Cotton farms in dry regions sow through plastic film over drip tape. Straight passes tire the driver, and a crooked one spoils every later job. They need an auto-steered four-wheel-drive cab tractor with a four-film cotton planter. In one pass it lays tape and film, sows through the film and covers the holes with soil.

A driver stays aboard and must be able to overrule the steering by hand. If the guidance fails, the next pass needs a visible line on the ground. The machine works in dust, sun and loose soil. The tractor must also take other farms' implements.

The maker builds farm machinery in small series. It has no large press, and this volume pays for no dies.

| Need | Target |
|---|---|
| Yearly volume | 200 |
| Works cost | €45,000 at most |
| Film | 1,200 mm wide on 72 mm cores, beds 1.4 m apart |
| Rows | 3 per film, 420 mm apart |
| Holes | about 130 mm apart, seed 30 mm deep |
| Drip tape | 16 mm, two per film |
| Seed carried | 70 kg |
| Output, without turns | 2.5 ha/h |
| Line holding | ±30 mm |
| Turning radius, outer front wheel | 5 m at most |
| Length at work | 7.5 m at most |
| Width between fields | 6.6 m at most |
| Working mass | 5.5 t at most |
| Spray mix carried | 100 l |
| Work per fuel fill | 4 h |
| Implement coupling | ISO 730 category 2, lifting 20 kN at the lower points |
| Power take-off | ISO 500 type 1, 540 rpm |
| Front axle load, planter lifted | a fifth of the unladen tractor |
| Cab | passes the roll-over test |
| Electrics | 12 V |

The designer's answer:

**What the field asks**

Four beds 1.4 m apart make a pass of 5.6 m, so 2.5 ha/h needs 4.5 km/h. I aim a little above 5. I budget 3,700 kg for the tractor with its front ballast and 1,200 for the loaded planter: 4,900 kg. The tyres can pass about 0.77 × 3,700 kg × 9.81 = 28 kN to the soil. At 5.3 km/h that is 41 kW, or 46 kW at the engine with a tenth lost in the gears. A bought 63 kW diesel leaves some for the oil pump.

**Carried or trailed**

A trailed planter spares the hitch. But the tractor must have a category 2 hitch in any case, and a trailed planter needs wheels and a lift of its own, and about a metre of drawbar to clear the rear tyres in a turn. Mounted on the three-point hitch, the outfit is 6.6 m from front weights to soil drums, so I mount it.

Its weight then hangs behind the rear axle. Ten cast weights of 38 kg sit on a carrier in front, their centre 3.3 m ahead of the rear axle. They put 380 × 3.3 / 2.2 = 570 kg on the front axle. The same carrier holds a 120-litre spray tank, but the balance may not depend on it, since it runs empty.

**Getting the power down**

A hydrostatic drive would be easy to control, but at about 75 % efficiency it takes 55 of the 63 kW. I choose constant-mesh spur gears in module 3. First gear is 48:22, followed by a fixed 48:22, a 41:9 bevel and planetary stages of 5.4:1. That is 117:1, and 2,200 rpm gives 5.3 km/h on 1,500 mm tyres. The other two speeds are 7.3 and 9.8 km/h.

The fixed 22-tooth pinion is the hardest-worked gear in the gearbox. At the engine's peak of 340 N m it carries 742 N m, or 22.5 kN at the teeth. Across 45 mm that is about 500 MPa at the root; across the speed gears' 30 mm it would be 750. So it is 45 wide, in case-hardened 16MnCr5.

The front wheels must keep pace with the rear. The 43:37 drop gears, a 44:17 bevel and 6:1 hubs turn them 1.363 times as fast, and the tyre diameters stand at 1.364. A wet clutch engages the front drive and slips at 500 N m. That puts 650 on each half shaft, whose joints take 1,200; an uneven split by the limited-slip differential has yet to be worked out.

Clutch housing, gearbox and rear axle housing are grey iron castings with 12 to 14 mm walls. They are the tractor's backbone, together with the engine. Sand patterns pay at 200 a year. The gears and shafts are gathered on a thick end plate and slide into the case as one cartridge, so the fitter can see every mesh.

**Steering that a hand can stop**

An electric valve beside the steering circuit would do, but if it sticks open, the driver fights oil pressure. I put a direct-drive motor on the column instead. It gives 7 N m, 13 at its peak, which is 65 N at the rim of the 400 mm wheel. The column turns an ordinary 100 cm³ steering unit. A satellite receiver with correction signal and inertial sensor sits under the roof, which is plastic so that it can see the sky.

The cylinder has 2,155 mm² and gives 30 kN at 14 MPa. Straight ahead it works on a lever of 165 mm: 5 kN m. Turning both wheels on the spot takes about 2 kN m at 8 kN a wheel. The lock is 45° inside and 33° outside, which puts the outer front wheel on a 4.2 m radius. At full lock the inner tie rod nearly lines up with its arm and the lever falls to 46 mm, so little force is left there.

**Sowing through film**

One rigid frame across 5.6 m would hold a whole film clear of the soil beside an 80 mm hump, and the seed goes only 30 mm deep. So a beam carries four sections, each on its own pivot with 6° either way, about 85 mm at the seed drums. The drums trail on their own arms too.

The beam is 100 × 100 × 5 in S355. Lifted, an outer section of some 230 kg, half of the inner one, two reels, a marker and the beam's own end put about 5.5 kN m on it outside the mast braces, about 100 MPa of bending at rest. Jolts and weld fatigue are still to be worked out.

Ahead of each section a roller held by the beam shapes the bed. In the section two discs open furrows 508 to 568 mm from the middle. Wheels press the film's edges into them, and two more discs bury the edges, cutting at 610 to 670, clear of the film. Those discs also feed a slotted drum that drops soil on the holes.

An opener would slit the film from end to end. I use drums of 380 mm with nine duckbills, which give a hole every 133 mm. At 5.3 km/h the drum's shell sees 11 m/s² outward, more than gravity, so seed can't be relied on to fall inward. A moulded ring lets it slide ahead and outward into each duckbill.

Twelve hoppers hold 10 litres each. Film rolls and tape reels drop into hooked slots, so one person can change them.

The wheel tracks lie within the beds, so spring tines loosen them first. Hinged markers scratch a line 5.6 m from the centre and fold upright, which leaves 6.0 m between fields.

**Lifting**

One 110 mm cylinder at 19 MPa gives 180 kN. At the bottom of the lift it has a lever of 85 mm, which leaves 28 kN at the lower balls; further up there is more. Both the cylinder's foot and the rockshaft sit in the same two plates, so this force stays out of the castings.

**Keeping it cheap**

Steel dies for hood and roof are out, so both are thermoformed in ASA, with wide bolt holes for growth in the sun. Most brackets are laser-cut plate. Engine, bevel sets, brakes and hydraulics are bought. The cab is 50 × 50 × 5 S355 tube on four rubber mounts.

**Lines, assembly, service**

The steering board has its own 30 A fuse and isolator. The stop button and the seat's switch cut the steering current and the valves, and stop the engine; with the hand brake on, it runs on when the driver leaves the seat. Hoses are DN 12 from pump to valve, DN 10 for the lift and DN 6 to the steering cylinder.

The rear axle comes first, then the gearbox with the clutch housing already on it, engine, front axle, hood, hitch, cab and wheels. The planter's beam gets its sections, then reels and markers, and is hitched last. Covers in the console's sides give access to the board, and the planets of the front hubs come off with their cover.

**Check**

- Four films 1.4 m apart, 1,200 mm wide on 72 mm cores, three rows at 420 mm, holes at 133 mm, two tapes a film: met. Seed depth: 30 mm by geometry, to be tested in soil.
- Seed: not shown. 120 l hold 72 kg at a guessed 0.6 kg/l; the seed must be weighed, and below 0.58 the hoppers must grow.
- Output: met, 3.0 ha/h, or 2.5 at 15 % wheel slip.
- Line holding: to be tested.
- Overruling by hand: met, 65 N at the rim, where tractor rules allow 250.
- Turning radius: met, 4.2 m.
- Length and width: met, 6.6 and 6.0 m.
- Mass: 4.9 t by budget, 5.1 with spray mix and driver, to be weighed. Front axle load: likewise to be weighed.
- Spray mix: met, 120 l.
- Fuel: 45 l lasts 4 h at 11 l/h, or about 39 kW, but only 3.4 h at 46 kW. The tank must grow unless tests show a lighter load.
- Lift: met, 28 kN. Category 2 pins and span: met. Travel of the hitch: missed. The lower balls come down only to 470 mm above the ground, and the standard asks for 200, so some implements won't reach their depth. One stroke moves them by 620 mm, and the standard asks for 650. Before release I have to work out adjustable lift rods, a longer stroke and sway blocks that guide the links down to 200; the model has none of these yet.
- Power take-off: met, 538 rpm at 2,200.
- Roll-over: to be tested; the frame is sized by hand only.
- 12 V: met.
- Dust, sun and loose soil: to be tested, above all the open plastic bearings of rollers and reels.
- Cost: not costed; the parts list must be priced before release. Formed plastic, cut plate and bought units serve it.

I accept some weak spots. Top speed is 9.8 km/h, slow between distant fields, and the planter doesn't fold for public roads. Lifted, the folded markers reach nearly 4 m, so power lines matter. Before release the cab must get a sign that gives this height and warns of the lines; the model doesn't have it yet. Steering on the spot at full lock is marginal and stays open: the 5 m radius leaves room for a shorter stroke, which I have to work out. The overhung bevel pinion may give about 0.24 mm under load, an estimate to be tested. Some 0.08 is usual for such gears, so it needs a bearing beyond its teeth or a stiffer shaft before release. The edges of large sheets are brushed by hand before painting.

design.py (build123d, millimetres) builds the pieces and their assembly, and ends with product, the parts list, where each made piece names the folder of its shop programs. Its other words: bodies: what moves as one, the first standing still; joins: how the copies of a body hold; joints: a tree, each at 0 in the pose drawn; stops: copies that meet at the end of a range; loops: pins that close a linkage; couples: gears, screws, belts and cables; followers: pushed along until they touch; rolls: how it runs on the floor; springs: their two ends; cables: drawn only; order: each copy with the way it comes from, and how far; show: about six seconds of the product at work; along: threaded on before the wire is fixed; bends: pressed aside as the other moves; digs: goes into the ground; yearly: how many are made in a year; spec: the ratings, loads, sizes and flows of such a product; drives: what moves each axis; tools: tool points with their payload; tolerances: datums, sizes and fits that matter, by piece. Part 1 of 7:

FILE: design.py
"""An auto-steered four-wheel-drive tractor with a four-film cotton planter. x: the tractor's left, y: its rear, z: up."""

import math
from collections import defaultdict
from contextlib import contextmanager
from functools import cache

from build123d import *


# ---------------------------------------------------------------- sizes

WHEELBASE, REAR_TRACK, FRONT_TRACK = 2200, 1560, 1540
REAR_TYRE, FRONT_TYRE = (1500, 315, 965, 254, 22), (1100, 285, 610, 254, 18)  # 12.4-38 and 11.2-24: across, wide, bead seat, rim width, lugs a side
AXLE_Z, FRONT_Z = REAR_TYRE[0] / 2, FRONT_TYRE[0] / 2
RIM_SHEET, DISC_SHEET, RIM_WEB, RIM_BOLTS = 4, 8, 80, 62  # the last two: from the bead seat inward

# Housings, drawn with z ahead and the origin on the pinion's axis at their rear face
TAIL_Y, AXLE_CASE_L, GEARBOX_L, PLATE_T, END_T, BELL_L = 300, 490, 420, 20, 25, 565
GEARBOX_Y = TAIL_Y - AXLE_CASE_L
BELL_Y = GEARBOX_Y - GEARBOX_L - END_T
ENGINE_Y, ENGINE_L = BELL_Y - BELL_L, 765
CASE_MID, WAIST, WALL, FLANGE, FLANGE_T, DRAFT = -28, (366, 482, 60), 12, (434, 550, 70), 22, 1.5
CASE_TOP, BULKHEAD = 250, (6, 28)  # the pads on top; the gearbox's rear wall
CASE_BOLTS = [(side * x, y) for x, y in ((186, 206), (201, 115), (201, -140), (186, -262), (85, -287)) for side in (1, -1)]
SAE3_PILOT, SAE3_CIRCLE, SAE3_OUTSIDE, SAE3_SPIGOT = 409.6, 428.6, 451, 6  # SAE 3 flywheel housing
NECK, NECK_MID, BELL_D, BELL_WALL_Z, BEARER_Y, BEARER_W = (346, 330, 70), 60, 402, (360, 380), -950, 80
HATCH, HATCH_PAD, HATCH_LIP, HATCH_Z, HATCH_BOLTS = (290, 250), (346, 300), 24, 230, (155, 110)  # the pad is cored out under its lip
OIL_PORTS, OIL_PORT_Z, OIL_PLUGS = {"suction": (1, -170), "return": (-1, 100)}, 210, [(-110, -225), (-155, 20)]  # side and height; the plugs drain, and fill to a level at which the free gears dip
SUCTION_D, SUCTION_BOLTS, SUCTION_PAD = 38, (35.7, 69.9), 10  # SAE J518 flange 1 1/2: 1.1 m/s at 75 l/min

MODULE, CENTRES, FACE, WIDE_FACE, SHAFT_D, BACKLASH, PRESS = 3, 105, 30, 45, 35, 0.15, 0.04
SPEEDS = {"First": (22, 48, 130), "Second": (27, 43, 220), "Third": (32, 38, 287), "Reverse": (22, 38, 377)}  # pinion, gear, place
MIDDLE_Z, PILLAR_D, PILLARS = 274, 30, [(-85, 105), (110, -35)]  # the front face of the plate that halves the span of input shaft and countershaft
RANGE, RANGE_Z, IDLER = (22, 48), 36, 22
DROP, DROP_MODULE, DROP_Z = (37, 43), 4, 90
PTO, PTO_Z = (22, 90), 15
DROP_CENTRES, PTO_CENTRES = DROP_MODULE * sum(DROP) / 2, MODULE * sum(PTO) / 2
INPUT_AT, COUNTER_AT, OUTPUT_AT, DROP_AT = (0, CENTRES), (CENTRES * math.cos(math.radians(30)), CENTRES / 2), (0, 0), (0, -DROP_CENTRES)
PTO_AT = (0, CENTRES - PTO_CENTRES)
HUB_L, HUB_AF, COLLAR_L, DOG_CIRCLE, GROOVE_D, SHIFT = 60, 55, 30, 72, 90, 15
COLLAR_AF = HUB_AF + 0.4  # the hub's flats stay as the bar was drawn
DOG_D, DOG_HOLE, BUSH_D, CLUTCH_D, CLUTCH_L, CLUTCH_ARM = 12, 20, 39, 160, 57, (130, -55)  # the clutches are those of front drive and power take-off
RAIL_D, FORK_REACH, RAIL_ANGLES, LEVER_Z, LEVER_PIVOT, LEVER_CRANK = 18, 98, (55, 76.8), 312, 290, 55
DETENT_D, DETENT_SPRING, DETENT_PLUGS = 10, (9, 1.2, 57), (40, 25)  # ball; spring across, wire, fitted; plug lengths
KEY_W, KEY_H, KEY_DEEP, KEY_L, LONG_KEY_L, KEY_SEAT = 10, 8, 5, 28, 40, 9.98  # DIN 6885 A; the seat is P9
OUTPUT_D, OUTPUT_BODY, OUTPUT_SPLINE, OUTPUT_COLLAR = 50, 56, (2.5, 25), (68, 6)  # the output shaft carries up to 1600 N m and the overhung bevel pinion
NOSE_SPLINE, NOSE_NECK, NOSE_FILLET, NOSE_PILOT, PTO_SPLINE = (1, 44), 41, 3, -14, (2.5, 18)
COUPLING_L, COUPLING_PIN = 70, 18
INPUT_SPAN, OUTPUT_SPAN, COUNTER_SPAN, DROP_SPAN = (-50, 500), (-50, 434), (14, 434), (14, 510)
CLUTCH_SHAFT_L, PTO_SHAFT_L, CLUTCH_SPLINE = 545, 454, (2, 15)

# Final drives
REAR_BEVEL, FRONT_BEVEL = 41 / 9, 44 / 17
REAR_SUN, REAR_PLANET, REAR_PLANETS, FRONT_SUN, FRONT_PLANET, FRONT_PLANETS = 20, 34, 4, 18, 36, 3  # teeth of sun and planet, and planets in a stage
REAR_RING, FRONT_RING = REAR_SUN + 2 * REAR_PLANET, FRONT_SUN + 2 * FRONT_PLANET
REAR_MODULE, FRONT_MODULE, PLANET_W, PLANET_PIN, NEEDLE_D, PIN_SEATS = 2.5, 2, 45, 30, 37, (24, 40)  # the seats' lengths, front and rear
PAD_X, PAD_D, PAD_CIRCLE, QUILL_D, QUILL_T, RING_W = 217, 290, 262, 220, 15, 50
CAGE_X, BRAKE_X, BRAKE_D, BRAKE_PEGS, BRAKE_WAYS = 98, 160, 190, [(-75, 0), (75, 0)], 14
RING_X, BRAKE_PIPE_X = PAD_X + QUILL_T, PAD_X + QUILL_T / 2
TUBE_X = RING_X + RING_W
TUBE_END, TUBE_SEATS, AXLE_D, AXLE_SPAN, AXLE_SPLINE = 740, (372, 690), 80, (300, 817.5), (3, 24)
REAR_HUB_X, REAR_STUDS, WEIGHT_CIRCLE = 810, 203, 440
RING_PILOT, PILOT_H, SHIM_T = 242, 3, 0.5  # the ring gear is centred on both sides

# Front axle, from its middle; the hub's places are from the kingpin outward
PIVOT_RISE, TRUNNION_D, SUPPORT_L, HANGER_T = AXLE_Z - DROP_CENTRES - FRONT_Z, 90, 420, 25
BARREL_X, BARREL_BORE, KINGPIN_X, ARM_END, JOINT_CIRCLE = 70, 236, 620, 510, 106
YOKE_EARS, KNUCKLE_EARS, KNUCKLE_WEB, KINGPIN_D = (55, 85), (87.2, 117), (77, 100), 30
HALF_D, HALF_SPLINE, PINION_SPLINE, JOINT_HUB, JOINT_PIN = 30, (1, 28), (1, 32), (40, 72), 57
HUB_SEATS, HUB_FLANGE, HUB_END, FRONT_STUDS, COVER_CIRCLE, SPINDLE_SPLINE = (147.75, 166.25), 195, 284, 275, 228, (2, 27)
ARM_PIN, ARM_BOLTS, RAM_EYE, RAM_Y, RAM_Z, RAM_PLATE_T = (-35, 166), [(x, side * y) for x, y in ((60, 50), (20, 34)) for side in (-1, 1)], 330, 170, -143, 20
ARM_DOWELS, DOWEL_SEAT = [(40, -44), (40, 44)], 11.97  # tight in the knuckle, they take the tie rod's push and pull off the bolts
STEER, SWING, SWING_STOP = 95, 10, (182, 100)  # the rod's stroke each way; the axle's swing; its stops' x and length
SUPPORT_Z, SUPPORT_H, SUPPORT_W, SUPPORT_BOLTS = 770, 100, 400, [(x, z) for x in (-145, 145) for z in (32, 76)]

# Category 2 hitch (ISO 730): span 825 between the balls, mast 610. Places are (y, z)
LINK_PIVOT, HITCH_PIN, LINK_HOLE, LINK_X, HITCH_SPAN, LINK_T, EAR_T = (150, 520), (1040, 550), 440, 247.5, 825, 25, 20
LOWER_PIN, LOWER_BALL, TOP_PIN, TOP_BALL, SOCKET_D = 28, (28.7, 45, 56), 25.4, (25.7, 51), 76  # a ball's bore, width and diameter
LIFT_X, LINK_BENDS = 312.5, (110, 270, 550, 790)  # the inner face of the lift arms and of the links' middle: a lift rod pulls on the line between its link's balls, and doesn't twist it
ROD_FLOAT, SWAY_REACH, SWAY_SPAN, CHEEK_T, HITCH_EAR_T = 45, 420, (-6, 36), 10, 15  # the link ears' radius and angles about the links' pivot
SWAY_AT, SWAY_TUBE, SWAY_L = (350, 17), (75, 6), 240  # a sway block's radius and angle there
ROCKSHAFT, LIFT_ARM, LIFT_ANGLE, LIFT_RANGE, CRANK, CRANK_ANGLE = (260, 1190), 300, -15, (-8, 55), 110, -120
RAM_FOOT, TOP_ANCHOR, MAST_PIN, ROCK_D, ARM_SPLINE, EYE_W = (-150, 1095), (410, 1090), (1130, HITCH_PIN[1] + 610), 64, (2.5, 23), 52
LIFT_BASE_BOLTS, BRACKET_X, VALVE_AT, LINK_H, FORK_PLAY = [(x, y) for x in (-135, 135) for y in (-110, 20, 230)], 66, (115, 120), 110, 1  # the play is between welded plates

# Hood
HOOD_REAR, HOOD_NOSE, HOOD_W, HOOD_CORNER, HOOD_Z, HOOD_H, HOOD_WALL = -1240, -2620, 580, 190, 1390, 305, 3
HOOD_FALL, HOOD_CROWN, HOOD_SHOULDER, FRAME_T, PANEL_T, HOOD_TRIM = 5500, 900, 110, 12, 2, 0.2
HOOD_BAND, HOOD_RISE, BAND_FALL, HOOD_CAP_Y, HOOD_CAP_D = 170, 14, 4900, -1900, 40  # a raised band runs out toward the nose, and carries a cap
DECK_Z, PANEL_REAR, PANEL_FRONT, PANEL_SCREWS, GRILLE_SCREWS = SUPPORT_Z + SUPPORT_H, -1730, -2425, (-2010, -2390), (-60, 60)
TYRE_RELIEF = (-1945, 1015)  # the side panels' notch, for a front tyre at full lock and full swing
DECK_BOLTS = [(x, y) for x in (-182, 182) for y in (-2025, -2238)]
HOOD_LEAN, HOOD_PIN, HOOD_HINGES, HOOD_LATCH, HOOD_SWING, HOOD_BOLTS = 4, (302, 1402), (-1780, -2300), -1600, 105, (22, 38)  # the bolts: half their pitch, and their height
FAN_RISE, RADIATOR_Y, BATTERY_Y, FUSE_AT, SILENCER = 325, -2130, -2340, (-200, -2480), (-430, -1400)

# Cab. Profiles are (y, z)
CAB_X, CAB_TUBE, FLOOR_Z, DECK_SEAT_Z, FLOOR_T, WAIST_Z, CAB_TOP, GLASS = 570, 50, 1100, 1300, 4, 1700, 2445, 5
A_PILLAR, B_PILLAR, C_PILLAR, HEADER_Y, RISER_Y = -1050, -200, 190, -880, -380
HOOP_R, HOOP_KNEE = 150, 1760
HOOP = [(A_PILLAR, FLOOR_Z + FLOOR_T), (A_PILLAR, HOOP_KNEE, HOOP_R), (HEADER_Y, CAB_TOP - CAB_TUBE / 2, HOOP_R), (C_PILLAR, CAB_TOP - CAB_TUBE / 2, HOOP_R), (C_PILLAR, DECK_SEAT_Z + FLOOR_T)]
FENDER_EDGE = (50, 2)  # a bent tube rounds the fender's outer edge
FENDER, FENDER_W, FENDER_T, FENDER_R = [(-800, 990), (-680, 1300), (-420, 1550), (-100, 1680), (330, 1690), (460, 1590)], 310, 2, 400
ROOF, ROOF_Y, ROOF_H, ROOF_CROWN, ROOF_WALL, ROOF_RIM, LINER_T = (1390, 1390, 170), -260, 150, 4500, 3, 30, 1.5
ROOF_RIBS, RIB_H, RIB_R, RIB_FALL = (-360, -120, 120, 360), 10, 200, 3400  # round ribs that run out at both ends
MOUNT_X, MOUNT_REAR_Y, MOUNT_H, MOUNT_SPIGOT, MOUNT_SLEEVE, REBOUND = CAB_X - CAB_TUBE / 2, 90, 50, 35, (25, 4), (70, 15, 8)  # the last: across, rubber and washer
SEAT_Y, CUSHION_H, HAND_BRAKE_AT, FUEL_TANK, FUEL_AT = -110, 140, (330, -110), (300, 360, 480), (420, 780)  # 1000 of headroom over the cushion
PEDALS_X, PEDAL_Y = {"clutch pedal": 230, "left brake pedal": -230, "right brake pedal": -310}, -955
COLUMN, COLUMN_LEAN, CONSOLE_W, CONSOLE_T = (-775, 1610), 25, 300, 3
MOTOR_D, MOTOR_H, STATOR_D, STATOR_Z, ROTOR_D, COLUMN_D, MOTOR_CIRCLE, MOTOR_BOLTS, COLUMN_SPLINE = 180, 70, 150, 34, 98, 30, 166, 84, (1, 20)
BOARD, BOARD_HOLES, BOARD_Z, STANDOFF = (150, 110), (69, 49), 1380, 12
SOCKETS = {"supply": (-46, 44), "motor": (10, 44), "stop": (-66, 10), "sensors": (46, -46), "display": (-50, -46), "receiver": (-32, -46), "angle": (-14, -46), "valves": (12, -46)}

# Front carrier
CARRIER_Y, CARRIER_TUBE, LOW_BAR, TOP_BAR, POST_X, CARRIER_RAIL_X = -3120, 80, (1380, 735), (1140, 1480), 335, 272
TANK_D, TANK_L, TANK_AT, WEIGHTS, WEIGHT_T = 380, 1200, (-2850, 1050), 10, 44

# Planter. Places are (y, z); x is from the middle of a section. Tyres and discs sink to z = 0, the rollers run on the loose soil
FILM_PITCH, SECTIONS, ROWS, ROW_PITCH, BEAKS, SEED_DEPTH, SOIL = 1400, 4, 3, 420, 9, 30, 50
BEAM, BEAM_TUBE, BEAM_L, BRACE_X = (1480, 540), 100, 5720, 600
LEG_X, LEG_T, SECTION_TUBE, RAIL_Z, RAIL_SPAN, FLOAT_Y, FLOAT = 605, 10, 50, 450, (1447, 3060), 1590, 6
ROLLER_D, CORE_D, SOIL_D, DRUM_D, DRUM_W, ROLL_D, ROLLER_L, SPINDLE_D, PLUG_D = 219, 76, 400, 380, 80, 140, 1200, 20, 72
FRONT_BAR, BED_ROLLER, FILM_ROLL, SPREADER = (1120, RAIL_Z), (1240, SOIL + ROLLER_D / 2), (1880, 300), (2000, SOIL + CORE_D / 2)
SOIL_DRUM, SPARE_ROLL, SEED_DRUM = (2960, SOIL + SOIL_D / 2), (2980, 730), (2400, SEED_DEPTH + DRUM_D / 2)
# The opener's furrow lies from x = 508 to 568, and takes 90 of each film edge. The edge wheel runs on its floor. The coverer cuts from 610 to 670, clear of the film,
# and throws its soil inward: onto the edge, and into the soil drum's mouth at 500
OPENER_Y, EDGE_WHEEL_Y, COVERER_Y, WHEEL_Z, DISC_D, DISC_T, DISC_DISH, TOE = 1590, 2190, 2700, 200, 400, 4, 34, 13
COVERER_X, EDGE_WHEEL_D, SHANK_T, SHANK_SLOT, SOIL_L = 630, 300, 12, (-45, 25), 1000  # the slot sets the depth
DRUM_PIVOT, DRUM_FLOAT, DRUM_RIDE, DRUM_SLEEVE, DRUM_EAR_T = (2165, 395), (-5, 15), 5, (32, 47), 6  # each seed drum trails on its own arm: at 0 it stands on a beak, in work it rides on the soil with 40 of travel each way
TINES_X, TIE_Y, STRUT_X = [REAR_TRACK / 2 + x for x in (-80, 80)], 1135, 350
CROSS_Y, SHELF_Z, HOPPER, HOPPER_Y, HOPPER_SHIFT, HOPPER_WALL = (2100, 2700), 660, (280, 260, 150), 2330, 30, 5
STRAP_SHIFT, STRAP_T, GUIDE_X, GUIDE_TUBE, DRUM_GAP = 85, 1.5, ROW_PITCH / 2, (33.7, 2.6), 2
REEL_D, REEL_W, REEL_Y, REELS, TAPE_D = 450, 490, 1620, {"low": (1910, 840), "high": (660, 1380)}, 130  # the pairs' x and z
MARKER_X, MARKER_Z, MARKER_TUBE, MARKER_L, MARKER_REACH, MARKER_DOWN, MARKER_UP = 2950, 520, 42.4, 1900, 2600, -9, 92
MARKER_LEVER, MARKER_LEAD, MARKER_RAM, TINE, TINE_TURN = 130, 30, (2570, 750), (110, 190), 25

IRON, DUCTILE, CAST_STEEL, S235, S355, SHEET = "cast iron", "ductile iron", "cast steel", "mild steel S235", "structural steel S355", "steel DC01"
GEAR_STEEL, TOUGH, SHAFTING, C45, ALUMINIUM = "case-hardening steel 16MnCr5", "alloy steel 42CrMo4", "hardened shaft steel", "steel C45", "aluminium 6061-T6"
GREEN, YELLOW, BLACK, NAVY, BLUE, PALE, WORN = "#2fa51c paint", "#f0b90f paint", "#1d1f1e paint", "#1e3548 paint", "#3f7fb0 paint", "#d9d9d2 paint", "#8f887c paint"
BORON = "bolt steel 23MnB4"
BRIGHT, ZINC, RUST = "ground steel", "zinc steel", "#7d3b26 paint"

# ---------------------------------------------------------------- drawing aids

LEFT, BACK, UP = Vector(1, 0, 0), Vector(0, 1, 0), Vector(0, 0, 1)
RIGHT, AHEAD, DOWN = -LEFT, -BACK, -UP
PITCH = {3: 0.5, 4: 0.7, 5: 0.8, 6: 1, 8: 1.25, 10: 1.5, 12: 1.75, 14: 1.5, 16: 2, 20: 2.5, 22: 1.5}  # M14 and M22 are oil ports (ISO 6149)
CLEAR = {3: 3.4, 4: 4.5, 5: 5.5, 6: 6.6, 8: 9, 10: 11, 12: 13.5, 16: 17.5, 20: 22}


def on(origin, z=UP, x=None):
    """A plane by its origin and normal; its x is the product's x, or y where the normal lies along x."""
    z = Vector(z)
    return Plane(Vector(origin), x_dir=x or (BACK if abs(z.normalized().X) > 0.9 else LEFT), z_dir=z)


def at(origin, z=UP, x=None):
    return on(origin, z, x).location


def polar(r, angle, centre=(0, 0)):
    return centre[0] + r * math.cos(math.radians(angle)), centre[1] + r * math.sin(math.radians(angle))


def circle_of(count, across, start=0):
    return [polar(across / 2, start + 360 * k / count) for k in range(count)]


def four(x, y):
    return [(x, y), (-x, y), (-x, -y), (x, -y)]


def path(corners, closed=False):
    """Lines through corners (x, y) or (x, y, r): r rounds the corner, a negative r chamfers it."""
    spots, edges, start = [Vector(c[0], c[1]) for c in corners], [], None
    for k, here in enumerate(spots):
        r, a, b = corners[k][2] if len(corners[k]) > 2 else 0, here, here
        if r:
            u, v = (spots[k - 1] - here).normalized(), (spots[(k + 1) % len(spots)] - here).normalized()
            half = math.radians(u.get_angle(v)) / 2
            a, b = (here + w * (r / math.tan(half) if r > 0 else -r) for w in (u, v))
        if start is None:
            start = a
        elif (a - last).length > 1e-6:
            edges.append(Edge.make_line(last, a))
        if r > 0:
            edges.append(Edge.make_three_point_arc(a, here + (u + v).normalized() * (r / math.sin(half) - r), b))
        elif r:
            edges.append(Edge.make_line(a, b))
        last = b
    if closed and (start - last).length > 1e-6:
        edges.append(Edge.make_line(last, start))
    return Wire(edges)


def outline(*corners):
    face = Face(path(corners, closed=True))
    return face if face.normal_at().Z > 0 else -face


def rounded(w, h, r=0):
    return outline(*[(x, y, r) for x, y in four(w / 2, h / 2)])


def disc(d):
    return Face(Wire.make_circle(d / 2))


def strip(line, t, r):
    """The section of sheet t thick that lies left of the line, bent to the inside radius r."""
    spots = [Vector(*p) for p in line]
    ways = [(b - a).normalized() for a, b in zip(spots, spots[1:])]
    near, far, tight, wide = [], [], r, r + t
    for p, u, v in zip(spots, [ways[0], *ways], [*ways, ways[-1]]):
        out, turn = UP.cross(u + v) / (1 + u.dot(v)), u.cross(v).Z
        radii = (0, 0) if abs(turn) < 1e-9 else (wide, tight) if turn > 0 else (tight, wide)
        near.append((p.X, p.Y, radii[0]))
        far.append((p.X + out.X * t, p.Y + out.Y * t, radii[1]))
    return outline(*near, *far[::-1])


def half_section(*corners):
    """Half the section of a round piece, from corners (diameter, z) or (diameter, z, r), ready to revolve about Z."""
    return Plane.XZ * outline(*[(c[0] / 2, *c[1:]) for c in corners])


def level(plane):
    return plane if isinstance(plane, Plane) else Plane.XY.offset(plane)


def holes(plane, spots, d, depth):
    """Holes that go down from a plane (or a height) of the part that is being built."""
    add([level(plane) * Pos(x, y, -depth) * Solid.make_cylinder(d / 2, depth) for x, y in spots], mode=Mode.SUBTRACT)


def bosses(plane, spots, d, high):
    add([level(plane) * Pos(x, y) * Solid.make_cylinder(d / 2, high) for x, y in spots])


def block(xs, ys, zs, r=0, mode=Mode.ADD):
    """A block between two x, two y and two z; r rounds its edges along z."""
    extrude(Pos(sum(xs) / 2, sum(ys) / 2, zs[0]) * rounded(xs[1] - xs[0], ys[1] - ys[0], r), zs[1] - zs[0], mode=mode)


def pad(face, high, low=0, mode=Mode.ADD, taper=0):
    """Extrudes a face of the XY plane from one height to another."""
    extrude(Pos(0, 0, low) * face, abs(high - low), dir=(0, 0, high - low), taper=taper, mode=mode)


def turn(*corners, mode=Mode.ADD):
    revolve(half_section(*corners), Axis.Z, mode=mode)


def link(a, b, d, d2=None):
    """The outline of a bar with round ends of d and d2 across, about two points."""
    r, r2, way = d / 2, (d2 or d) / 2, math.degrees(math.atan2(b[1] - a[1], b[0] - a[0]))
    side = math.degrees(math.acos((r - r2) / math.dist(a, b)))
    p = [polar(r, way + side, a), polar(r, way + 180, a), polar(r, way - side, a), polar(r2, way - side, b), polar(r2, way, b), polar(r2, way + side, b)]
    return Face(Wire([Edge.make_three_point_arc(*p[:3]), Edge.make_line(p[2], p[3]), Edge.make_three_point_arc(*p[3:]), Edge.make_line(p[5], p[0])]))


def heading(a, b):
    return math.degrees(math.atan2(b[1] - a[1], b[0] - a[0]))


def crossing(a, ra, b, rb):
    """The point that lies ra from a and rb from b, left of the way from a to b."""
    apart = math.dist(a, b)
    return polar(ra, heading(a, b) + math.degrees(math.acos((ra * ra + apart * apart - rb * rb) / (2 * ra * apart))), a)


def swung(spot, angle, centre):
    return polar(math.dist(centre, spot), heading(centre, spot) + angle, centre)


def tube_section(d, wall):
    return disc(d) - disc(d - 2 * wall)


def box_section(w, wall):
    return rounded(w, w, 2 * wall) - rounded(w - 2 * wall, w - 2 * wall, wall)


def teeth(m, count, thin=BACKLASH, tip=1.0, root=1.25):
    """The outline of involute teeth at 20 degrees, one tooth on +x, each thinner by `thin` on the pitch circle."""
    pitch, inv = m * count / 2, lambda r: math.tan(a := math.acos(min(base / r, 1))) - a
    base, foot, head = pitch * math.cos(math.radians(20)), pitch - root * m, pitch + tip * m
    flank = [max(base, foot) + (head - max(base, foot)) * f for f in (0, 0.1, 0.3, 0.6, 1)]
    half = lambda r: math.degrees((math.pi * m / 2 - thin) / 2 / pitch + inv(pitch) - inv(r))
    edges = []
    for mid in (360 * k / count for k in range(count)):
        rise, fall = [polar(r, mid - half(r)) for r in flank], [polar(r, mid + half(r)) for r in flank[::-1]]
        toe, heel, next_toe = (polar(foot, a) for a in (mid - half(foot), mid + half(foot), mid + 360 / count - half(foot)))
        edges += [Edge.make_spline(rise), Edge.make_three_point_arc(rise[-1], polar(head, mid), fall[0]), Edge.make_spline(fall), Edge.make_three_point_arc(heel, polar(foot, mid + 180 / count), next_toe)]
        if foot < base:
            edges += [Edge.make_line(toe, rise[0]), Edge.make_line(fall[-1], heel)]
    return Face(Wire(edges))


def spline_bore(m, count):
    """Inner teeth that take the outer ones of the same module and count."""
    return teeth(m, count, -0.05, 1.25, 1.0)


def meshed(count, angle, centre, other_count, other_centre):
    """The angle at which the other gear meshes with one that has a tooth at `angle`."""
    way = heading(centre, other_centre)
    return way + 180 + 180 / other_count - (angle - way) * count / other_count


# ---------------------------------------------------------------- the list of pieces

MADE, BOUGHT = {}, {}


def made(name, material, finish):
    """Enters the function below as a piece that the shop makes."""
    MADE[name] = material, finish
    return cache


def bought(name, what, finish, material="steel", kg=None, taps=(), **more):
    """Enters the function below as a bought piece. taps: its threaded holes, as (plane, spots, d, depth)."""
    threads = [{"male": False, "d": d, "pitch": PITCH[d], "from": list(level(p).from_local_coords((x, y, 0))), "to": list(level(p).from_local_coords((x, y, -depth)))} for p, spots, d, depth in taps for x, y in spots]
    BOUGHT[name] = {"bought": what, "finish": finish, "material": material, **({"grams": round(kg * 1000)} if kg else {}), **({"threads": threads} if threads else {}), **more}
    return cache


# ---------------------------------------------------------------- standard parts

HEXAGON = {3: (5.5, 2, 2.4), 4: (7, 2.8, 3.2), 5: (8, 3.5, 4.7), 6: (10, 4, 5.2), 8: (13, 5.3, 6.8), 10: (16, 6.4, 8.4), 12: (18, 7.5, 10.8), 16: (24, 10, 14.8), 20: (30, 12.5, 18)}  # across flats, head, nut
LOCK_NUTS = {4: 5, 6: 7, 8: 9.2, 10: 11.4, 12: 14.4, 16: 19.6, 20: 24}  # height
BEARINGS = {  # what it is, bore, outside, width, the outer ring's flange (across, from, to) or a taper's outer ring width
    "6207": ("ball bearing 6207 2RS NR with snap ring", 35, 72, 17, (78.6, 14, 15.7)),
    "NUP207": ("roller bearing NUP 207 with snap ring", 35, 72, 17, (78.6, 14, 15.7)),
    "NUP310": ("roller bearing NUP 310 with snap ring", 50, 110, 27, (116.6, 23.7, 26.2)),
    "6306": ("ball bearing 6306 2RS", 30, 72, 19, None),
    "6006": ("ball bearing 6006 2RS", 30, 55, 13, None),
    "3204": ("double-row ball bearing 3204 2RS", 20, 47, 20.6, None),
    "cartridge": ("sealed double taper roller bearing with flange and locking groove", 35, 72, 104, (82, 100, 104)),
    "30210": ("taper roller bearing 30210", 50, 90, 21.75, 17),
    "30212": ("taper roller bearing 30212", 60, 110, 23.75, 19),
    "30214": ("taper roller bearing 30214", 70, 125, 26.25, 21),
    "30216": ("taper roller bearing 30216", 80, 140, 28.25, 22)}


def hexagon(flats):
    return outline(*circle_of(6, flats / math.cos(math.radians(30)), 30))


@cache
def make_bolt(d, length):  # ISO 4017
    with BuildPart() as bolt:
        pad(Rot(0, 0, 30) * hexagon(HEXAGON[d][0]), HEXAGON[d][1])
        pad(disc(d), -length)
    return bolt.part


@cache
def make_cap_screw():  # ISO 4762 M16 x 25
    with BuildPart() as screw:
        turn((0, -25), (16, -25), (16, 0), (24, 0), (24, 16, -1.5), (0, 16))
        pad(hexagon(14), 16, 8, Mode.SUBTRACT)
    return screw.part


@cache
def make_nut(d, lock=False):  # ISO 4032, or ISO 10511 with its nylon ring
    flats, _, high = HEXAGON[d]
    with BuildPart() as nut:
        pad(Rot(0, 0, 30) * hexagon(flats) - disc(d), high)
        if lock:
            turn((d, high), (0.94 * flats, high), (0.8 * flats, LOCK_NUTS[d]), (d, LOCK_NUTS[d]))
    return nut.part


WASHER_T = 1.6


@cache
def make_washer(d):  # ISO 7093
    with BuildPart() as washer:
        pad(disc(3 * d) - disc(d + 0.4), WASHER_T)
    return washer.part


@cache
def make_pin(d, length):  # spring pins and dowels, about their middle
    with BuildPart() as pin:
        Cylinder(d / 2, length)
    return pin.part


ADAPTOR_H, LOCK_GROOVE = 30, (30, 3)  # the cartridge's groove: its place and depth
CIRCLIPS = {20: (19, 1.2), 25: (23.9, 1.2), 35: (33, 1.5)}  # DIN 471: groove, thickness


@cache
def make_clevis_pin(d, grip):  # grooved for a circlip just beyond the grip
    groove, t = CIRCLIPS[d]
    with BuildPart() as pin:
        turn((0, 6), (d + 10, 6, -1), (d + 10, 0), (d, 0), (d, -grip - 0.1), (groove, -grip - 0.1), (groove, -grip - t - 0.2), (d, -grip - t - 0.2), (d, -grip - 7, -1.5), (0, -grip - 7))
    return pin.part


LINCH_D, LINCH_AT, PIN_NOSE, FLAG_L, FLAG_PEG = 11, 6.2, 18, 36, 12.2  # the second and third: how far beyond the grip


@cache
def make_hitch_pin(d, grip):  # the peg on its flag keeps it from turning and wearing the ears
    with BuildPart() as pin:
        turn((0, 0), (d, 0), (d, -grip - PIN_NOSE, -2), (0, -grip - PIN_NOSE))
        pad(link((0, 0), (FLAG_L, 0), d + 10, 24), 6)
        bosses(-8, [(FLAG_L, 0)], FLAG_PEG, 8)
        holes(on((0, d / 2, -grip - LINCH_AT), BACK), [(0, 0)], LINCH_D + 1, d)  # 12, as ISO 730 has it
    return pin.part


@bought("Linch pin", "linch pin 11 x 45 with spring ring, DIN 11023", ZINC, "spring steel")
def make_linch_pin():  # along y; its ring has snapped over the end of a hitch pin, whose underside lies at y = 0
    with BuildPart() as pin:
        bosses(on((0, 32, 0), AHEAD), [(0, 0)], LINCH_D, 45)
        block((-5.5, 5.5), (LOWER_PIN + 0.2, 42), (-10, 5))
        pad(Pos(0, 17.9) * tube_section(42, 3), -9.5, -6.5)
    return pin.part


@cache
def make_circlip(d):
    with BuildPart() as clip:
        pad(disc(1.3 * d) - disc(CIRCLIPS[d][0]) - Pos(0, -d / 2) * rounded(0.05 * d, d), CIRCLIPS[d][1])
    return clip.part


RINGS = {  # what it is, material, bore, outside, length, and a flange's size and thickness
    "Needle cup": ("needle roller bearing 30 x 37 x 45", "steel", 30.05, 37, 45),
    "Axle seal": ("cassette seal 100 x 140 x 12", "rubber NBR", 100, 140, 12),
    "Hub seal": ("shaft seal 80 x 110 x 8", "rubber NBR", 80, 110, 8),
    "Shaft seal": ("shaft seal 35 x 72 x 10", "rubber NBR", 35, 72, 10),
    "Idler needles": ("needle roller bearing 25 x 32 x 30", "steel", 25.05, 32, 29.8),
    "Gear bush": ("wrapped bronze bush 35 x 39 x 30 with oil grooves", "bronze", 35.06, BUSH_D + PRESS, 29.8),
    "Rear shim": ("shim pack 111 x 125 x 0.5, chosen to set preload and backlash", "steel", 111, 124.8, SHIM_T),
    "Front shim": ("shim pack 75 x 90 x 0.5, chosen to set preload and backlash", "steel", 75, 89.8, SHIM_T),
    "Pivot bush": ("flanged wrapped bronze bush 90 x 95 x 25", "bronze", 90.05, 95, 25, 110, 1.8),
    "Kingpin bush": ("flanged wrapped bronze bush 30 x 34 x 22", "bronze", 30.06, 34, 22, 46, 2),
    "Spindle bush": ("wrapped bronze bush 30 x 34 x 30", "bronze", 30.06, 34, 30)}
for name, (what, material, *_) in RINGS.items():
    bought(name, what, {"steel": BRIGHT, "rubber NBR": "black rubber"}.get(material, material), material)


@cache
def make_ring(name):  # a flange lies above z = 0
    bore, outside, length, *flange = RINGS[name][2:]
    with BuildPart() as ring:
        pad(disc(outside) - disc(bore), -length)
        if flange:
            pad(disc(flange[0]) - disc(bore), flange[1])
    return ring.part


@cache
def make_bearing_ring(size, outer):
    _, bore, outside, w, extra = BEARINGS[size]
    depth, bore = outside - bore, bore - 0.012  # at the low limit of its tolerance
    race = lambda gap: [(bore + share * depth + gap, z) for share, z in ((0.32, 0.5), (0.32, 0.2 * w - gap / 2), (0.68, 0.4 * w - gap / 2), (0.68, 0.6 * w + gap / 2), (0.32, 0.8 * w + gap / 2), (0.32, w - 0.5))]
    with BuildPart() as ring:
        if isinstance(extra, int):  # the outer ring's back lies on z = 0, the inner ring's at z = w
            cone = lambda z, gap=0: outside - 0.44 * depth + 0.54 * z - gap
            if outer:
                turn((cone(0), 0), (outside, 0, -1), (outside, extra), (cone(extra), extra))
            else:
                turn((bore, 2), (cone(2, 0.1), 2), (cone(extra, 0.1), extra), (bore + 0.35 * depth, extra), (bore + 0.35 * depth, w), (bore, w, -1))
        elif outer:  # with its seals; the inner ring carries the balls
            turn(*race(0.1), (bore + 0.7 * depth, w - 0.5), (bore + 0.7 * depth, w), (outside, w), (outside, 0, -0.5), (bore + 0.7 * depth, 0), (bore + 0.7 * depth, 0.5))
            if extra:
                pad(disc(extra[0]) - disc(outside - 2), extra[2], extra[1])
            if size == "cartridge":
                pad(tube_section(outside, LOCK_GROOVE[1]), LOCK_GROOVE[0] + 6.1, LOCK_GROOVE[0] - 6.1, Mode.SUBTRACT)
        else:
            turn((bore, 0, -0.5), (bore + 0.32 * depth, 0), *race(0)[1:-1], (bore + 0.32 * depth, w), (bore, w, -0.5))
    return ring.part


def parallel_key(length):
    """About the shaft's axis."""
    with BuildPart() as key:
        extrude(on((SHAFT_D / 2 - KEY_DEEP, 0, 0), LEFT, UP) * rounded(length, KEY_W, KEY_W / 2), KEY_H)
    return key.part


@bought("Key", f"parallel key DIN6885 A {KEY_W} x {KEY_H} x {KEY_L}", BRIGHT, C45)
def make_key():
    return parallel_key(KEY_L)


@bought("Long key", f"parallel key DIN6885 A {KEY_W} x {KEY_H} x {LONG_KEY_L}", BRIGHT, C45)
def make_long_key():
    return parallel_key(LONG_KEY_L)


@cache
def make_grommet(d, t):  # for a hole d in sheet t; the flange lies above z = 0, the lip behind the sheet
    with BuildPart() as grommet:
        turn((d - 4, 2), (d + 8, 2, -1), (d + 8, 0), (d, 0), (d, -t), (d + 1.2, -t), (d - 1, -t - 3), (d - 4, -t - 3))
    return grommet.part


def port_thread(d):
    return [{"male": True, "d": d, "pitch": PITCH[d], "from": [0, 0, -WALL], "to": [0, 0, 0]}]


@bought("Hose adaptor", "hose adaptor M22 x 1.5 with bonded seal", ZINC, threads=port_thread(22))
def make_hose_adaptor():
    with BuildPart() as adaptor:
        turn((14, -WALL), (22, -WALL), (22, 10), (18, 10), (18, ADAPTOR_H), (14, ADAPTOR_H))
        pad(hexagon(30) - disc(14), 10)
    return adaptor.part


@bought("Cable gland", "oil-tight cable gland M14 x 1.5 for a 5 mm cable", "nickel", "brass", threads=port_thread(14))
def make_cable_gland():
    with BuildPart() as gland:
        turn((5, -WALL), (14, -WALL), (14, 18, -2), (5, 18))
        pad(hexagon(19) - disc(5), 6)
    return gland.part


@bought("Bore cap", "rubber-coated end cap 72 x 9", "black rubber", "rubber NBR")
def make_bore_cap():
    with BuildPart() as cap:
        turn((0, 0), (72, 0), (72, -9, -1), (66, -9), (66, -3), (0, -3))
    return cap.part


SUCTION_SPOTS, FILTER_TAIL = four(SUCTION_BOLTS[0] / 2, SUCTION_BOLTS[1] / 2), (-56, 70, 62)


@bought("Suction filter", "spin-on suction filter 100 l/min, 25 micron, with bypass, SAE 1 1/2 flange and 38 mm hose tail", BLACK, "aluminium", 2.5)
def make_suction_filter():  # x up, y ahead, z away from the case
    x, y, z = FILTER_TAIL
    with BuildPart() as unit:
        block((-32, 32), (-47, 47), (0, 14), 10)
        pad(disc(44), z)
        block((x - 24, 44), (-22, 22), (z - 26, z + 26), 8)
        bosses(on((x, 0, z), BACK), [(0, 0)], SUCTION_D + 4, y)
        bosses(on((40, 0, z), LEFT), [(0, 0)], 108, 170)
        holes(z, [(0, 0)], SUCTION_D, z)
        holes(on((x, y, z), BACK), [(0, 0)], SUCTION_D, y)
        holes(14, SUCTION_SPOTS, CLEAR[12], 14)
    return unit.part


def ram_ports(bore, _, closed, __, pin, ___, head):
    """The mouths of a cylinder's two oil ports, as (y, z)."""
    return [(bore / 2 + max(5, 0.075 * bore) + 11, z) for z in (pin + 26, closed - head - 38)]


def ram_barrel(*sizes, foot_w=0, taps=()):
    """A welded cylinder along z, its foot pin along x at the origin. head: from the rod's pin to its shoulder."""
    bore, rod, closed, stroke, pin, eye_w, head = sizes
    eye_w = foot_w or eye_w
    neck, outside, floor, end = pin + 4, bore + 2 * max(5, 0.075 * bore), pin + 18, closed - head - 18
    with BuildPart() as barrel:
        turn((0, neck), (outside, neck, -3), (outside, end, -3), (rod + 0.1, end), (rod + 0.1, floor + stroke + 20), (bore, floor + stroke + 20), (bore, floor), (0, floor))
        bosses(on((-eye_w / 2, 0, 0), LEFT), [(0, 0)], 2 * pin - 4, eye_w)
        block((-eye_w / 2 + 6, eye_w / 2 - 6), (-0.6 * pin, 0.6 * pin), (0, neck + 2))
        holes(on((eye_w / 2, 0, 0), LEFT), [(0, 0)], pin + 0.2, eye_w)
        for y, z in ram_ports(*sizes):
            bosses(on((0, y, z), AHEAD), [(0, 0)], 20, 14)
        for tap in taps:
            holes(*tap)
    return barrel.part


def ram_rod(bore, rod, closed, _, pin, eye_w, head, slot=0):
    """Its piston and rod, the eye or fork at the origin."""
    tail = pin + 18 - closed
    with BuildPart() as piston:
        turn((0, tail), (bore - 0.1, tail), (bore - 0.1, tail + 20), (rod, tail + 20), (rod, 4 - head), (0, 4 - head))
        bosses(on((-eye_w / 2, 0, 0), LEFT), [(0, 0)], 2 * pin - 4, eye_w)
        block((-eye_w / 2, eye_w / 2), (-0.7 * pin, 0.7 * pin), (-head, 0))
        if slot:
            block((-slot / 2, slot / 2), (-pin, pin), (16 - head, pin), mode=Mode.SUBTRACT)
        holes(on((eye_w / 2, 0, 0), LEFT), [(0, 0)], pin + 0.2, eye_w)
    return piston.part


# ---------------------------------------------------------------- housings
# Their flanges, covers and plugs are sealed with liquid gasket. Gearbox and rear axle share their oil; the front axle and its hubs are packed with grease.

IDLER_AT = crossing(INPUT_AT, MODULE * (SPEEDS["Reverse"][0] + IDLER) / 2, COUNTER_AT, MODULE * (SPEEDS["Reverse"][1] + IDLER) / 2)
RAILS_AT = [polar(FORK_REACH, angle, COUNTER_AT) for angle in RAIL_ANGLES]
SHAFTS_AT = [INPUT_AT, COUNTER_AT, OUTPUT_AT, DROP_AT]
OIL_WAYS = [(-130, 160), (-140, -30), (-130, -215), (130, -215), (140, -70), (40, 175)]  # they also take the screws that hold a housing on the mill
RAIL_SPAN_Z, DETENT_Z, PLATE_TOP = (-20, 460), GEARBOX_L + END_T / 2, CASE_MID + FLANGE[1] / 2 - 0.5
RAIL_CAP, GLAND_PLANE, TAIL_GLAND = (22, 6, 44), on((-WAIST[0] / 2, DROP_AT[1], 50), RIGHT), (-120, 105)  # the cap: across, seat and length
CASE_DOWELS = [(201, CASE_MID), (-201, CASE_MID)]
TOP = on((0, CASE_TOP, 0), BACK, RIGHT)  # x to the right, y ahead
HATCH_SPOTS = [(x, y + HATCH_Z) for x, y in four(*HATCH_BOLTS)]


def oil_port(port):
    side, y = OIL_PORTS[port]
    return on((side * (WAIST[0] / 2 + SUCTION_PAD * (port == "suction")), y, OIL_PORT_Z), side * LEFT)


def case_face(size, less=0):
    return Pos(0, CASE_MID) * rounded(size[0] - 2 * less, size[1] - 2 * less, size[2] - less)


def case_flanges(length):
    pad(case_face(FLANGE), 0, FLANGE_T, taper=DRAFT)
    pad(case_face(FLANGE), length, length - FLANGE_T, taper=DRAFT)


@cache
def gearbox_body():
    with BuildPart() as body:
        pad(case_face(WAIST), GEARBOX_L)
        case_flanges(GEARBOX_L)
        fillet([e for e in body.edges() if min(abs(e.center().Z - z) for z in (FLANGE_T, GEARBOX_L - FLANGE_T)) < 0.01 and abs(e.center().X) < 190 and abs(e.center().Y - CASE_MID) < 245], 3)
        extrude(TOP * Pos(0, HATCH_Z) * rounded(*HATCH_PAD, 20), -90)
        extrude(oil_port("suction") * rounded(68, 100, 12), -SUCTION_PAD - 4)
        side, y = WAIST[0] / 2, OIL_PORTS["suction"][1]
        block((side - 4, side + SUCTION_PAD), (y - 20, y + 20), (FLANGE_T - 2, OIL_PORT_Z))  # feeds the pad from the rear flange's risers
    return body.part


@cache
def gearbox_room(past=0):
    with BuildPart() as room:
        pad(case_face(WAIST, WALL), GEARBOX_L + past, BULKHEAD[1])
        fillet(room.edges().group_by(Axis.Z)[0], 5)
        extrude(TOP.offset(past) * Pos(0, HATCH_Z) * rounded(*HATCH, 20), -120 - past)
        extrude(TOP.offset(-HATCH_LIP) * Pos(0, HATCH_Z) * rounded(*(side - 2 * WALL for side in HATCH_PAD), 8), -60)
    return room.part


@made("Gearbox case", IRON, BLACK)
def make_gearbox_case():
    with BuildPart() as case:
        add(gearbox_body())
        add(gearbox_room(), mode=Mode.SUBTRACT)
        pad(case_face(WAIST, WALL), BULKHEAD[0], mode=Mode.SUBTRACT)
        holes(BULKHEAD[1], [INPUT_AT, COUNTER_AT, DROP_AT], 72, FLANGE_T)
        holes(BULKHEAD[1], [OUTPUT_AT], BEARINGS["NUP310"][2], FLANGE_T)
        holes(BULKHEAD[1], RAILS_AT, RAIL_D + 0.05, FLANGE_T)
        holes(BULKHEAD[1], OIL_WAYS, 20, FLANGE_T)
        holes(FLANGE_T, CASE_BOLTS, 12, FLANGE_T)
        holes(GEARBOX_L, CASE_BOLTS, CLEAR[12], FLANGE_T)
        for z in (FLANGE_T, GEARBOX_L):
            holes(z, CASE_DOWELS, 12.01, FLANGE_T)
        holes(TOP, HATCH_SPOTS, 8, 20)
        holes(oil_port("suction"), [(0, 0)], SUCTION_D, WALL + SUCTION_PAD)
        holes(oil_port("suction"), SUCTION_SPOTS, 12, WALL + SUCTION_PAD)
        holes(oil_port("return"), [(0, 0)], 22, WALL)
        holes(GLAND_PLANE, [(0, 0)], 14, WALL)
    return case.part


AXLE_IN_CASE = TAIL_Y  # the rear axle's axis, ahead of the housing's rear face
KEEL_HOLES = [(CASE_MID - 258, z) for z in range(45, 446, 80)]
WEB_Z, WEB_HOLES = (124, 138), [(x, y) for x in (-90, -30, 42, 125) for y in (178, -232)]
FEED_RIB = (-18, 42)  # its width; such ribs carry the metal from the front flange's risers to the three pads
PTO_PEG = polar(math.hypot(*CLUTCH_ARM), 149, INPUT_AT)


@cache
def axle_case_body(stock=0):
    with BuildPart() as body:
        pad(case_face(WAIST), AXLE_CASE_L)
        case_flanges(AXLE_CASE_L)
        bosses(on((-PAD_X - stock, 0, AXLE_IN_CASE), LEFT), [(0, 0)], PAD_D, 2 * (PAD_X + stock))
        block((-165, 165), (150, CASE_TOP), (FLANGE_T + 18, AXLE_CASE_L - FLANGE_T - 18), 8)
        block((-8, 8), (CASE_MID - 273, CASE_MID - 235), (FLANGE_T - 2, AXLE_CASE_L - FLANGE_T + 2))  # keel
        for xs, ys in (((5 - PAD_X, PAD_X - 5), FEED_RIB), ((-60, 60), (150, CASE_TOP - 6))):
            block(xs, ys, (AXLE_IN_CASE + PAD_CIRCLE / 2, AXLE_CASE_L - FLANGE_T + 2), 5)
    return body.part


@cache
def axle_case_room(past=0, stock=0):
    with BuildPart() as room:
        pad(case_face(WAIST, WALL), AXLE_CASE_L + past, -past)
        for ys in ((155, 210), (-265, -208)):  # webs
            block((-180, 180), ys, WEB_Z, mode=Mode.SUBTRACT)
        bosses(on((-PAD_X - past, 0, AXLE_IN_CASE), LEFT), [(0, 0)], QUILL_D - 2 * stock, 2 * (PAD_X + past))
    return room.part


@made("Rear axle housing", IRON, BLACK)
def make_rear_axle_housing():
    with BuildPart() as case:
        add(axle_case_body())
        add(axle_case_room(), mode=Mode.SUBTRACT)
        holes(FLANGE_T, CASE_BOLTS, 12, FLANGE_T)
        holes(AXLE_CASE_L, CASE_BOLTS, CLEAR[12], FLANGE_T)
        for z in (FLANGE_T, AXLE_CASE_L):
            holes(z, CASE_DOWELS, 12.01, FLANGE_T)
        holes(WEB_Z[1], [PTO_PEG], 20, WEB_Z[1] - WEB_Z[0])
        holes(WEB_Z[1], WEB_HOLES, 5.5, WEB_Z[1] - WEB_Z[0])
        holes(on((8, 0, 0), LEFT), KEEL_HOLES, 5.5, 16)
        for way in (LEFT, RIGHT):
            holes(on(way * PAD_X + UP * AXLE_IN_CASE, way), circle_of(8, PAD_CIRCLE, 22.5), 12, 32)
        holes(TOP, [(x, TAIL_Y - y) for x, y in LIFT_BASE_BOLTS], 16, 37)
    return case.part


def bell_shape(less, rear, front):
    neck = Pos(0, NECK_MID) * rounded(NECK[0] - 2 * less, NECK[1] - 2 * less, NECK[2] - less)
    mouth = Pos(*INPUT_AT) * rounded(BELL_D - 2 * less, BELL_D - 2 * less, BELL_D / 2 - less - 10)
    with BuildPart() as shape:
        pad(neck, BELL_WALL_Z[1], rear)
        loft([Pos(0, 0, BELL_WALL_Z[1]) * neck, Pos(0, 0, BELL_L - 100) * mouth], ruled=True)
        pad(mouth, front, BELL_L - 100)
    return shape.part


BELL_BOLTS, BELL_ANCHORS, BEARER_BOLTS = [polar(SAE3_CIRCLE / 2, 15 + 30 * k, INPUT_AT) for k in range(12)], [(side * x, y) for x, y in ((115, 180), (135, 80), (90, -25)) for side in (1, -1)], (-110, 110)


@cache
def bell_body():
    with BuildPart() as body:
        add(bell_shape(0, 0, BELL_L - 100 + 1))
        pad(Pos(*INPUT_AT) * disc(BELL_D), BELL_L, BELL_L - 100)
        pad(case_face(FLANGE), 0, FLANGE_T, taper=DRAFT)
        pad(Pos(*INPUT_AT) * disc(SAE3_OUTSIDE), BELL_L, BELL_L - 16, taper=DRAFT)
        pad(Pos(*INPUT_AT) * disc(SAE3_PILOT - 0.1), BELL_L + SAE3_SPIGOT, BELL_L)
        extrude(TOP * Pos(0, BELL_Y - BEARER_Y) * rounded(280, BEARER_W, 12), -60)
    return body.part


@cache
def bell_room(past=0):
    with BuildPart() as room:
        add(bell_shape(WALL + 2, -past, BELL_L + SAE3_SPIGOT + past))
        block((-200, 200), (-150, 260), BELL_WALL_Z, mode=Mode.SUBTRACT)
    return room.part


@made("Clutch housing", IRON, BLACK)
def make_clutch_housing():
    with BuildPart() as case:
        add(bell_body())
        add(bell_room(), mode=Mode.SUBTRACT)
        holes(FLANGE_T, CASE_BOLTS, 12, FLANGE_T)
        holes(FLANGE_T, CASE_DOWELS, 12.01, FLANGE_T)
        holes(FLANGE_T, [DROP_AT], 52, FLANGE_T)
        holes(BELL_WALL_Z[1], [INPUT_AT], 72, 20)
        holes(BELL_WALL_Z[1], BELL_ANCHORS, 5.5, 20)
        holes(BELL_WALL_Z[1], [polar(58, a, INPUT_AT) for a in (0, 180)], 8, 20)
        holes(BELL_L, BELL_BOLTS, CLEAR[10], 16)
        holes(TOP, [(x, BELL_Y - BEARER_Y) for x in BEARER_BOLTS], 16, 50)
        holes(on((NECK[0] / 2 + 30, INPUT_AT[1], BELL_WALL_Z[1] + 25), LEFT), [(0, 0)], 20, 70)  # for the clutch hose
    return case.part

@made("End plate", S235, BLACK)
def make_end_plate():  # a seal or a cap shuts each bore in front of its bearing
    with BuildPart() as plate:
        pad(case_face(FLANGE, 0.5), END_T)
        holes(END_T, SHAFTS_AT, 72, END_T)
        holes(END_T, RAILS_AT, RAIL_D + 0.05, END_T)
        d, floor = RAIL_CAP[0], END_T - RAIL_CAP[1]
        for spot in RAILS_AT:  # the caps' seats end in the drill's point
            revolve(Pos(*spot) * half_section((0, END_T), (d, END_T), (d, floor), (0, floor - 0.3 * d)), Axis((*spot, 0), UP), mode=Mode.SUBTRACT)
        holes(END_T, [IDLER_AT], 24.96, END_T)
        holes(END_T, CASE_BOLTS + PILLARS, CLEAR[12], END_T)
        holes(END_T, CASE_DOWELS, 12.01, END_T)
        for (x, y), plug in zip(RAILS_AT, DETENT_PLUGS):
            holes(on((x, PLATE_TOP, END_T / 2), BACK), [(0, 0)], 10.25, PLATE_TOP - y)
            holes(on((x, PLATE_TOP, END_T / 2), BACK), [(0, 0)], 12, plug + 4)
    return plate.part


RAILS_APART, RAILS_WAY, INTERLOCK_Z = math.dist(*RAILS_AT), (Vector(*RAILS_AT[0]) - Vector(*RAILS_AT[1])).normalized(), MIDDLE_Z - PLATE_T / 2
INTERLOCK_WALL = 18  # from the first rail to the plate's edge, which stands square to the drill there


@made("Middle plate", S235, "steel")
def make_middle_plate():  # it also holds the idler's pin and the interlock between the rails
    mouth = Vector(*RAILS_AT[0], PLATE_T / 2) + RAILS_WAY * INTERLOCK_WALL
    flat = [(p.X, p.Y, 12) for p in (mouth + UP.cross(RAILS_WAY) * aside for aside in (-20, 20))]
    edge = [(-110, 85, 15), (-40, 50, 30), (48, 14, 30), (90, -58, 15), (135, -50, 15), (150, 50, 60), *flat, (120, 172, 15), (30, 168, 30), (-110, 128, 15)]
    with BuildPart() as plate:
        pad(outline(*edge), PLATE_T)
        holes(PLATE_T, [INPUT_AT, COUNTER_AT], 72, PLATE_T)
        holes(PLATE_T, RAILS_AT, RAIL_D + 0.05, PLATE_T)
        holes(PLATE_T, [IDLER_AT], 25.02, PLATE_T)
        holes(PLATE_T, PILLARS, CLEAR[12], PLATE_T)
        holes(on(mouth, RAILS_WAY, UP), [(0, 0)], 10.25, INTERLOCK_WALL + RAILS_APART)
    return plate.part


@made("Pillar", S235, "steel")
def make_pillar():
    length = GEARBOX_L - MIDDLE_Z
    with BuildPart() as pillar:
        turn((0, 0), (PILLAR_D, 0, -1), (PILLAR_D, length, -1), (0, length))
        for top in (28, length):
            holes(top, [(0, 0)], 12, 28)
    return pillar.part


@made("Rail cap", S235, "steel")
def make_rail_cap():
    d, _, length = RAIL_CAP
    with BuildPart() as cap:
        turn((0, length), (d - 0.1, length, -1), (d - 0.1, 0, -0.5), (RAIL_D + 0.5, 0), (RAIL_D + 0.5, length - 6), (0, length - 6))
    return cap.part


RETAINER_BOLTS, RETAINER_T = circle_of(4, 104, 45), 8


@made("Bearing retainer", S235, "steel")
def make_bearing_retainer():  # it holds the flange of the stub's bearing to the tail cover, against the push of a drive shaft
    across, low, high = BEARINGS["cartridge"][4]
    with BuildPart() as retainer:
        turn((across + 0.5, 0, -0.5), (124, 0), (124, RETAINER_T, -1), (66, RETAINER_T), (66, high - low + 0.2), (across + 0.5, high - low + 0.2))
        holes(RETAINER_T, RETAINER_BOLTS, CLEAR[8], RETAINER_T)
    return retainer.part


@made("Tail cover", S235, BLACK)
def make_tail_cover():
    with BuildPart() as cover:
        pad(case_face(FLANGE), PLATE_T)
        holes(PLATE_T, [INPUT_AT, PTO_AT], 72, PLATE_T)
        holes(PLATE_T, [(PTO_AT[0] + x, PTO_AT[1] + y) for x, y in RETAINER_BOLTS], 8, PLATE_T)
        holes(PLATE_T, [(VALVE_AT[0], VALVE_AT[1] + y) for y in (-65, 65)], 10, PLATE_T)
        holes(PLATE_T, [VALVE_AT], 24, PLATE_T)  # the valve block's return
        holes(PLATE_T, OIL_PLUGS, 16, PLATE_T)
        holes(PLATE_T, [TAIL_GLAND], 14, PLATE_T)
        holes(PLATE_T, CASE_BOLTS, CLEAR[12], PLATE_T)
        holes(PLATE_T, CASE_DOWELS, 12.01, PLATE_T)
    return cover.part


@made("PTO shield", S235, BLACK)
def make_pto_shield():  # about the stub
    with BuildPart() as shield:
        pad(strip([(-125, -60), (-125, 96), (125, 96), (125, -60)], 4, 6), -200)
    return shield.part


# ---------------------------------------------------------------- gears and shafts

def fixed_gear(m, count, w):
    """Pressed on its shaft and driven by a key."""
    with BuildPart() as gear:
        pad(teeth(m, count), w)
        turn((0, 0), (SHAFT_D + 2, 0), (SHAFT_D - PRESS, 1), (SHAFT_D - PRESS, w - 1), (SHAFT_D + 2, w), (0, w), mode=Mode.SUBTRACT)
        block((0, SHAFT_D / 2 + 3.3), (-KEY_W / 2, KEY_W / 2), (0, w), mode=Mode.SUBTRACT)
    return gear.part


def splined_gear(m, count, w, spline):
    with BuildPart() as gear:
        pad(teeth(m, count) - spline_bore(*spline), w)
    return gear.part


def free_gear(count, bore=BUSH_D, dogs=True, m=MODULE, w=FACE - 0.2):
    """Runs on a bush or on needles until dogs enter its holes."""
    with BuildPart() as gear:
        pad(teeth(m, count), w)
        turn((0, 0), (bore + 2, 0), (bore, 1), (bore, w - 1), (bore + 2, w), (0, w), mode=Mode.SUBTRACT)
        if dogs:
            holes(w, circle_of(3, DOG_CIRCLE, 60), DOG_HOLE, w)
    return gear.part


@made("First pinion", GEAR_STEEL, BRIGHT)
def make_first_pinion():  # also drives reverse
    return fixed_gear(MODULE, SPEEDS["First"][0], FACE)


@made("Second pinion", GEAR_STEEL, BRIGHT)
def make_second_pinion():
    return fixed_gear(MODULE, SPEEDS["Second"][0], FACE)


@made("Third pinion", GEAR_STEEL, BRIGHT)
def make_third_pinion():
    return fixed_gear(MODULE, SPEEDS["Third"][0], FACE)


@made("Range pinion", GEAR_STEEL, BRIGHT)
def make_range_pinion():
    return fixed_gear(MODULE, RANGE[0], WIDE_FACE)


@made("Range gear", GEAR_STEEL, BRIGHT)
def make_range_gear():
    return splined_gear(MODULE, RANGE[1], WIDE_FACE, OUTPUT_SPLINE)


@made("Drop pinion", GEAR_STEEL, BRIGHT)
def make_drop_pinion():
    return splined_gear(DROP_MODULE, DROP[0], FACE, OUTPUT_SPLINE)


@made("Drop gear", GEAR_STEEL, BRIGHT)
def make_drop_gear():
    return free_gear(DROP[1], m=DROP_MODULE)


@made("PTO pinion", GEAR_STEEL, BRIGHT)
def make_pto_pinion():  # its teeth run on into the clutch
    return free_gear(PTO[0], dogs=False, w=WIDE_FACE - 0.2)


WET_CLUTCH, COIL_L, PEG_L = "wet electromagnetic multi-disc clutch 160, 500 N m, 12 V 45 W, bore 35, with pegged or toothed driver", 22, 18


@bought("Clutch coil", WET_CLUTCH, "blackened steel")
def make_clutch_coil():
    """It rides on the rotor; the peg on its arm keeps it still."""
    with BuildPart() as coil:
        pad(disc(CLUTCH_D), COIL_L)
        pad(link((0, 0), (math.hypot(*CLUTCH_ARM), 0), 70, 32), 6)
        bosses(-PEG_L, [(math.hypot(*CLUTCH_ARM), 0)], 19.8, PEG_L)
        holes(COIL_L, [(0, 0)], 70.1, COIL_L)
    return coil.part


def clutch_rotor():
    """Keyed to its shaft."""
    turn((SHAFT_D - PRESS, -1.2), (76, -1.2), (76, -0.2), (70, -0.2), (70, COIL_L + 0.2), (CLUTCH_D, COIL_L + 0.2), (CLUTCH_D, CLUTCH_L, -3), (SHAFT_D - PRESS, CLUTCH_L))
    block((0, SHAFT_D / 2 + 3.3), (-KEY_W / 2, KEY_W / 2), (-2, CLUTCH_L), mode=Mode.SUBTRACT)


@bought("Front drive rotor", WET_CLUTCH, BRIGHT)
def make_front_drive_rotor():  # it slips before the half shafts see more than 650 N m
    with BuildPart() as rotor:
        clutch_rotor()
        bosses(CLUTCH_L, circle_of(3, DOG_CIRCLE, 60), DOG_HOLE - 0.1, PEG_L)
    return rotor.part


@bought("PTO rotor", WET_CLUTCH, BRIGHT)
def make_pto_rotor():
    with BuildPart() as rotor:
        clutch_rotor()
        pad(disc(92) - teeth(MODULE, PTO[0], -0.05, 1.25, 0.6), CLUTCH_L + WIDE_FACE - FACE - 1, CLUTCH_L)
    return rotor.part


@made("PTO gear", GEAR_STEEL, BRIGHT)
def make_pto_gear():
    return splined_gear(MODULE, PTO[1], FACE, PTO_SPLINE)


@made("First gear", GEAR_STEEL, BRIGHT)
def make_first_gear():
    return free_gear(SPEEDS["First"][1])


@made("Second gear", GEAR_STEEL, BRIGHT)
def make_second_gear():
    return free_gear(SPEEDS["Second"][1])


@made("Third gear", GEAR_STEEL, BRIGHT)
def make_third_gear():  # also the reverse gear
    return free_gear(SPEEDS["Third"][1])


@made("Reverse idler", GEAR_STEEL, BRIGHT)
def make_reverse_idler():
    return free_gear(IDLER, RINGS["Idler needles"][3], False)


@made("Idler pin", GEAR_STEEL, BRIGHT)
def make_idler_pin():  # it lies in both plates; z from the idler's rear face
    seat, front = MIDDLE_Z - SPEEDS["Reverse"][2], GEARBOX_L + END_T - SPEEDS["Reverse"][2]
    with BuildPart() as pin:
        turn((0, seat - PLATE_T), (25, seat - PLATE_T, -1), (25, seat), (28, seat), (28, -7), (36, -7, -1), (36, 0), (25, 0), (25, front, -1), (0, front))
    return pin.part
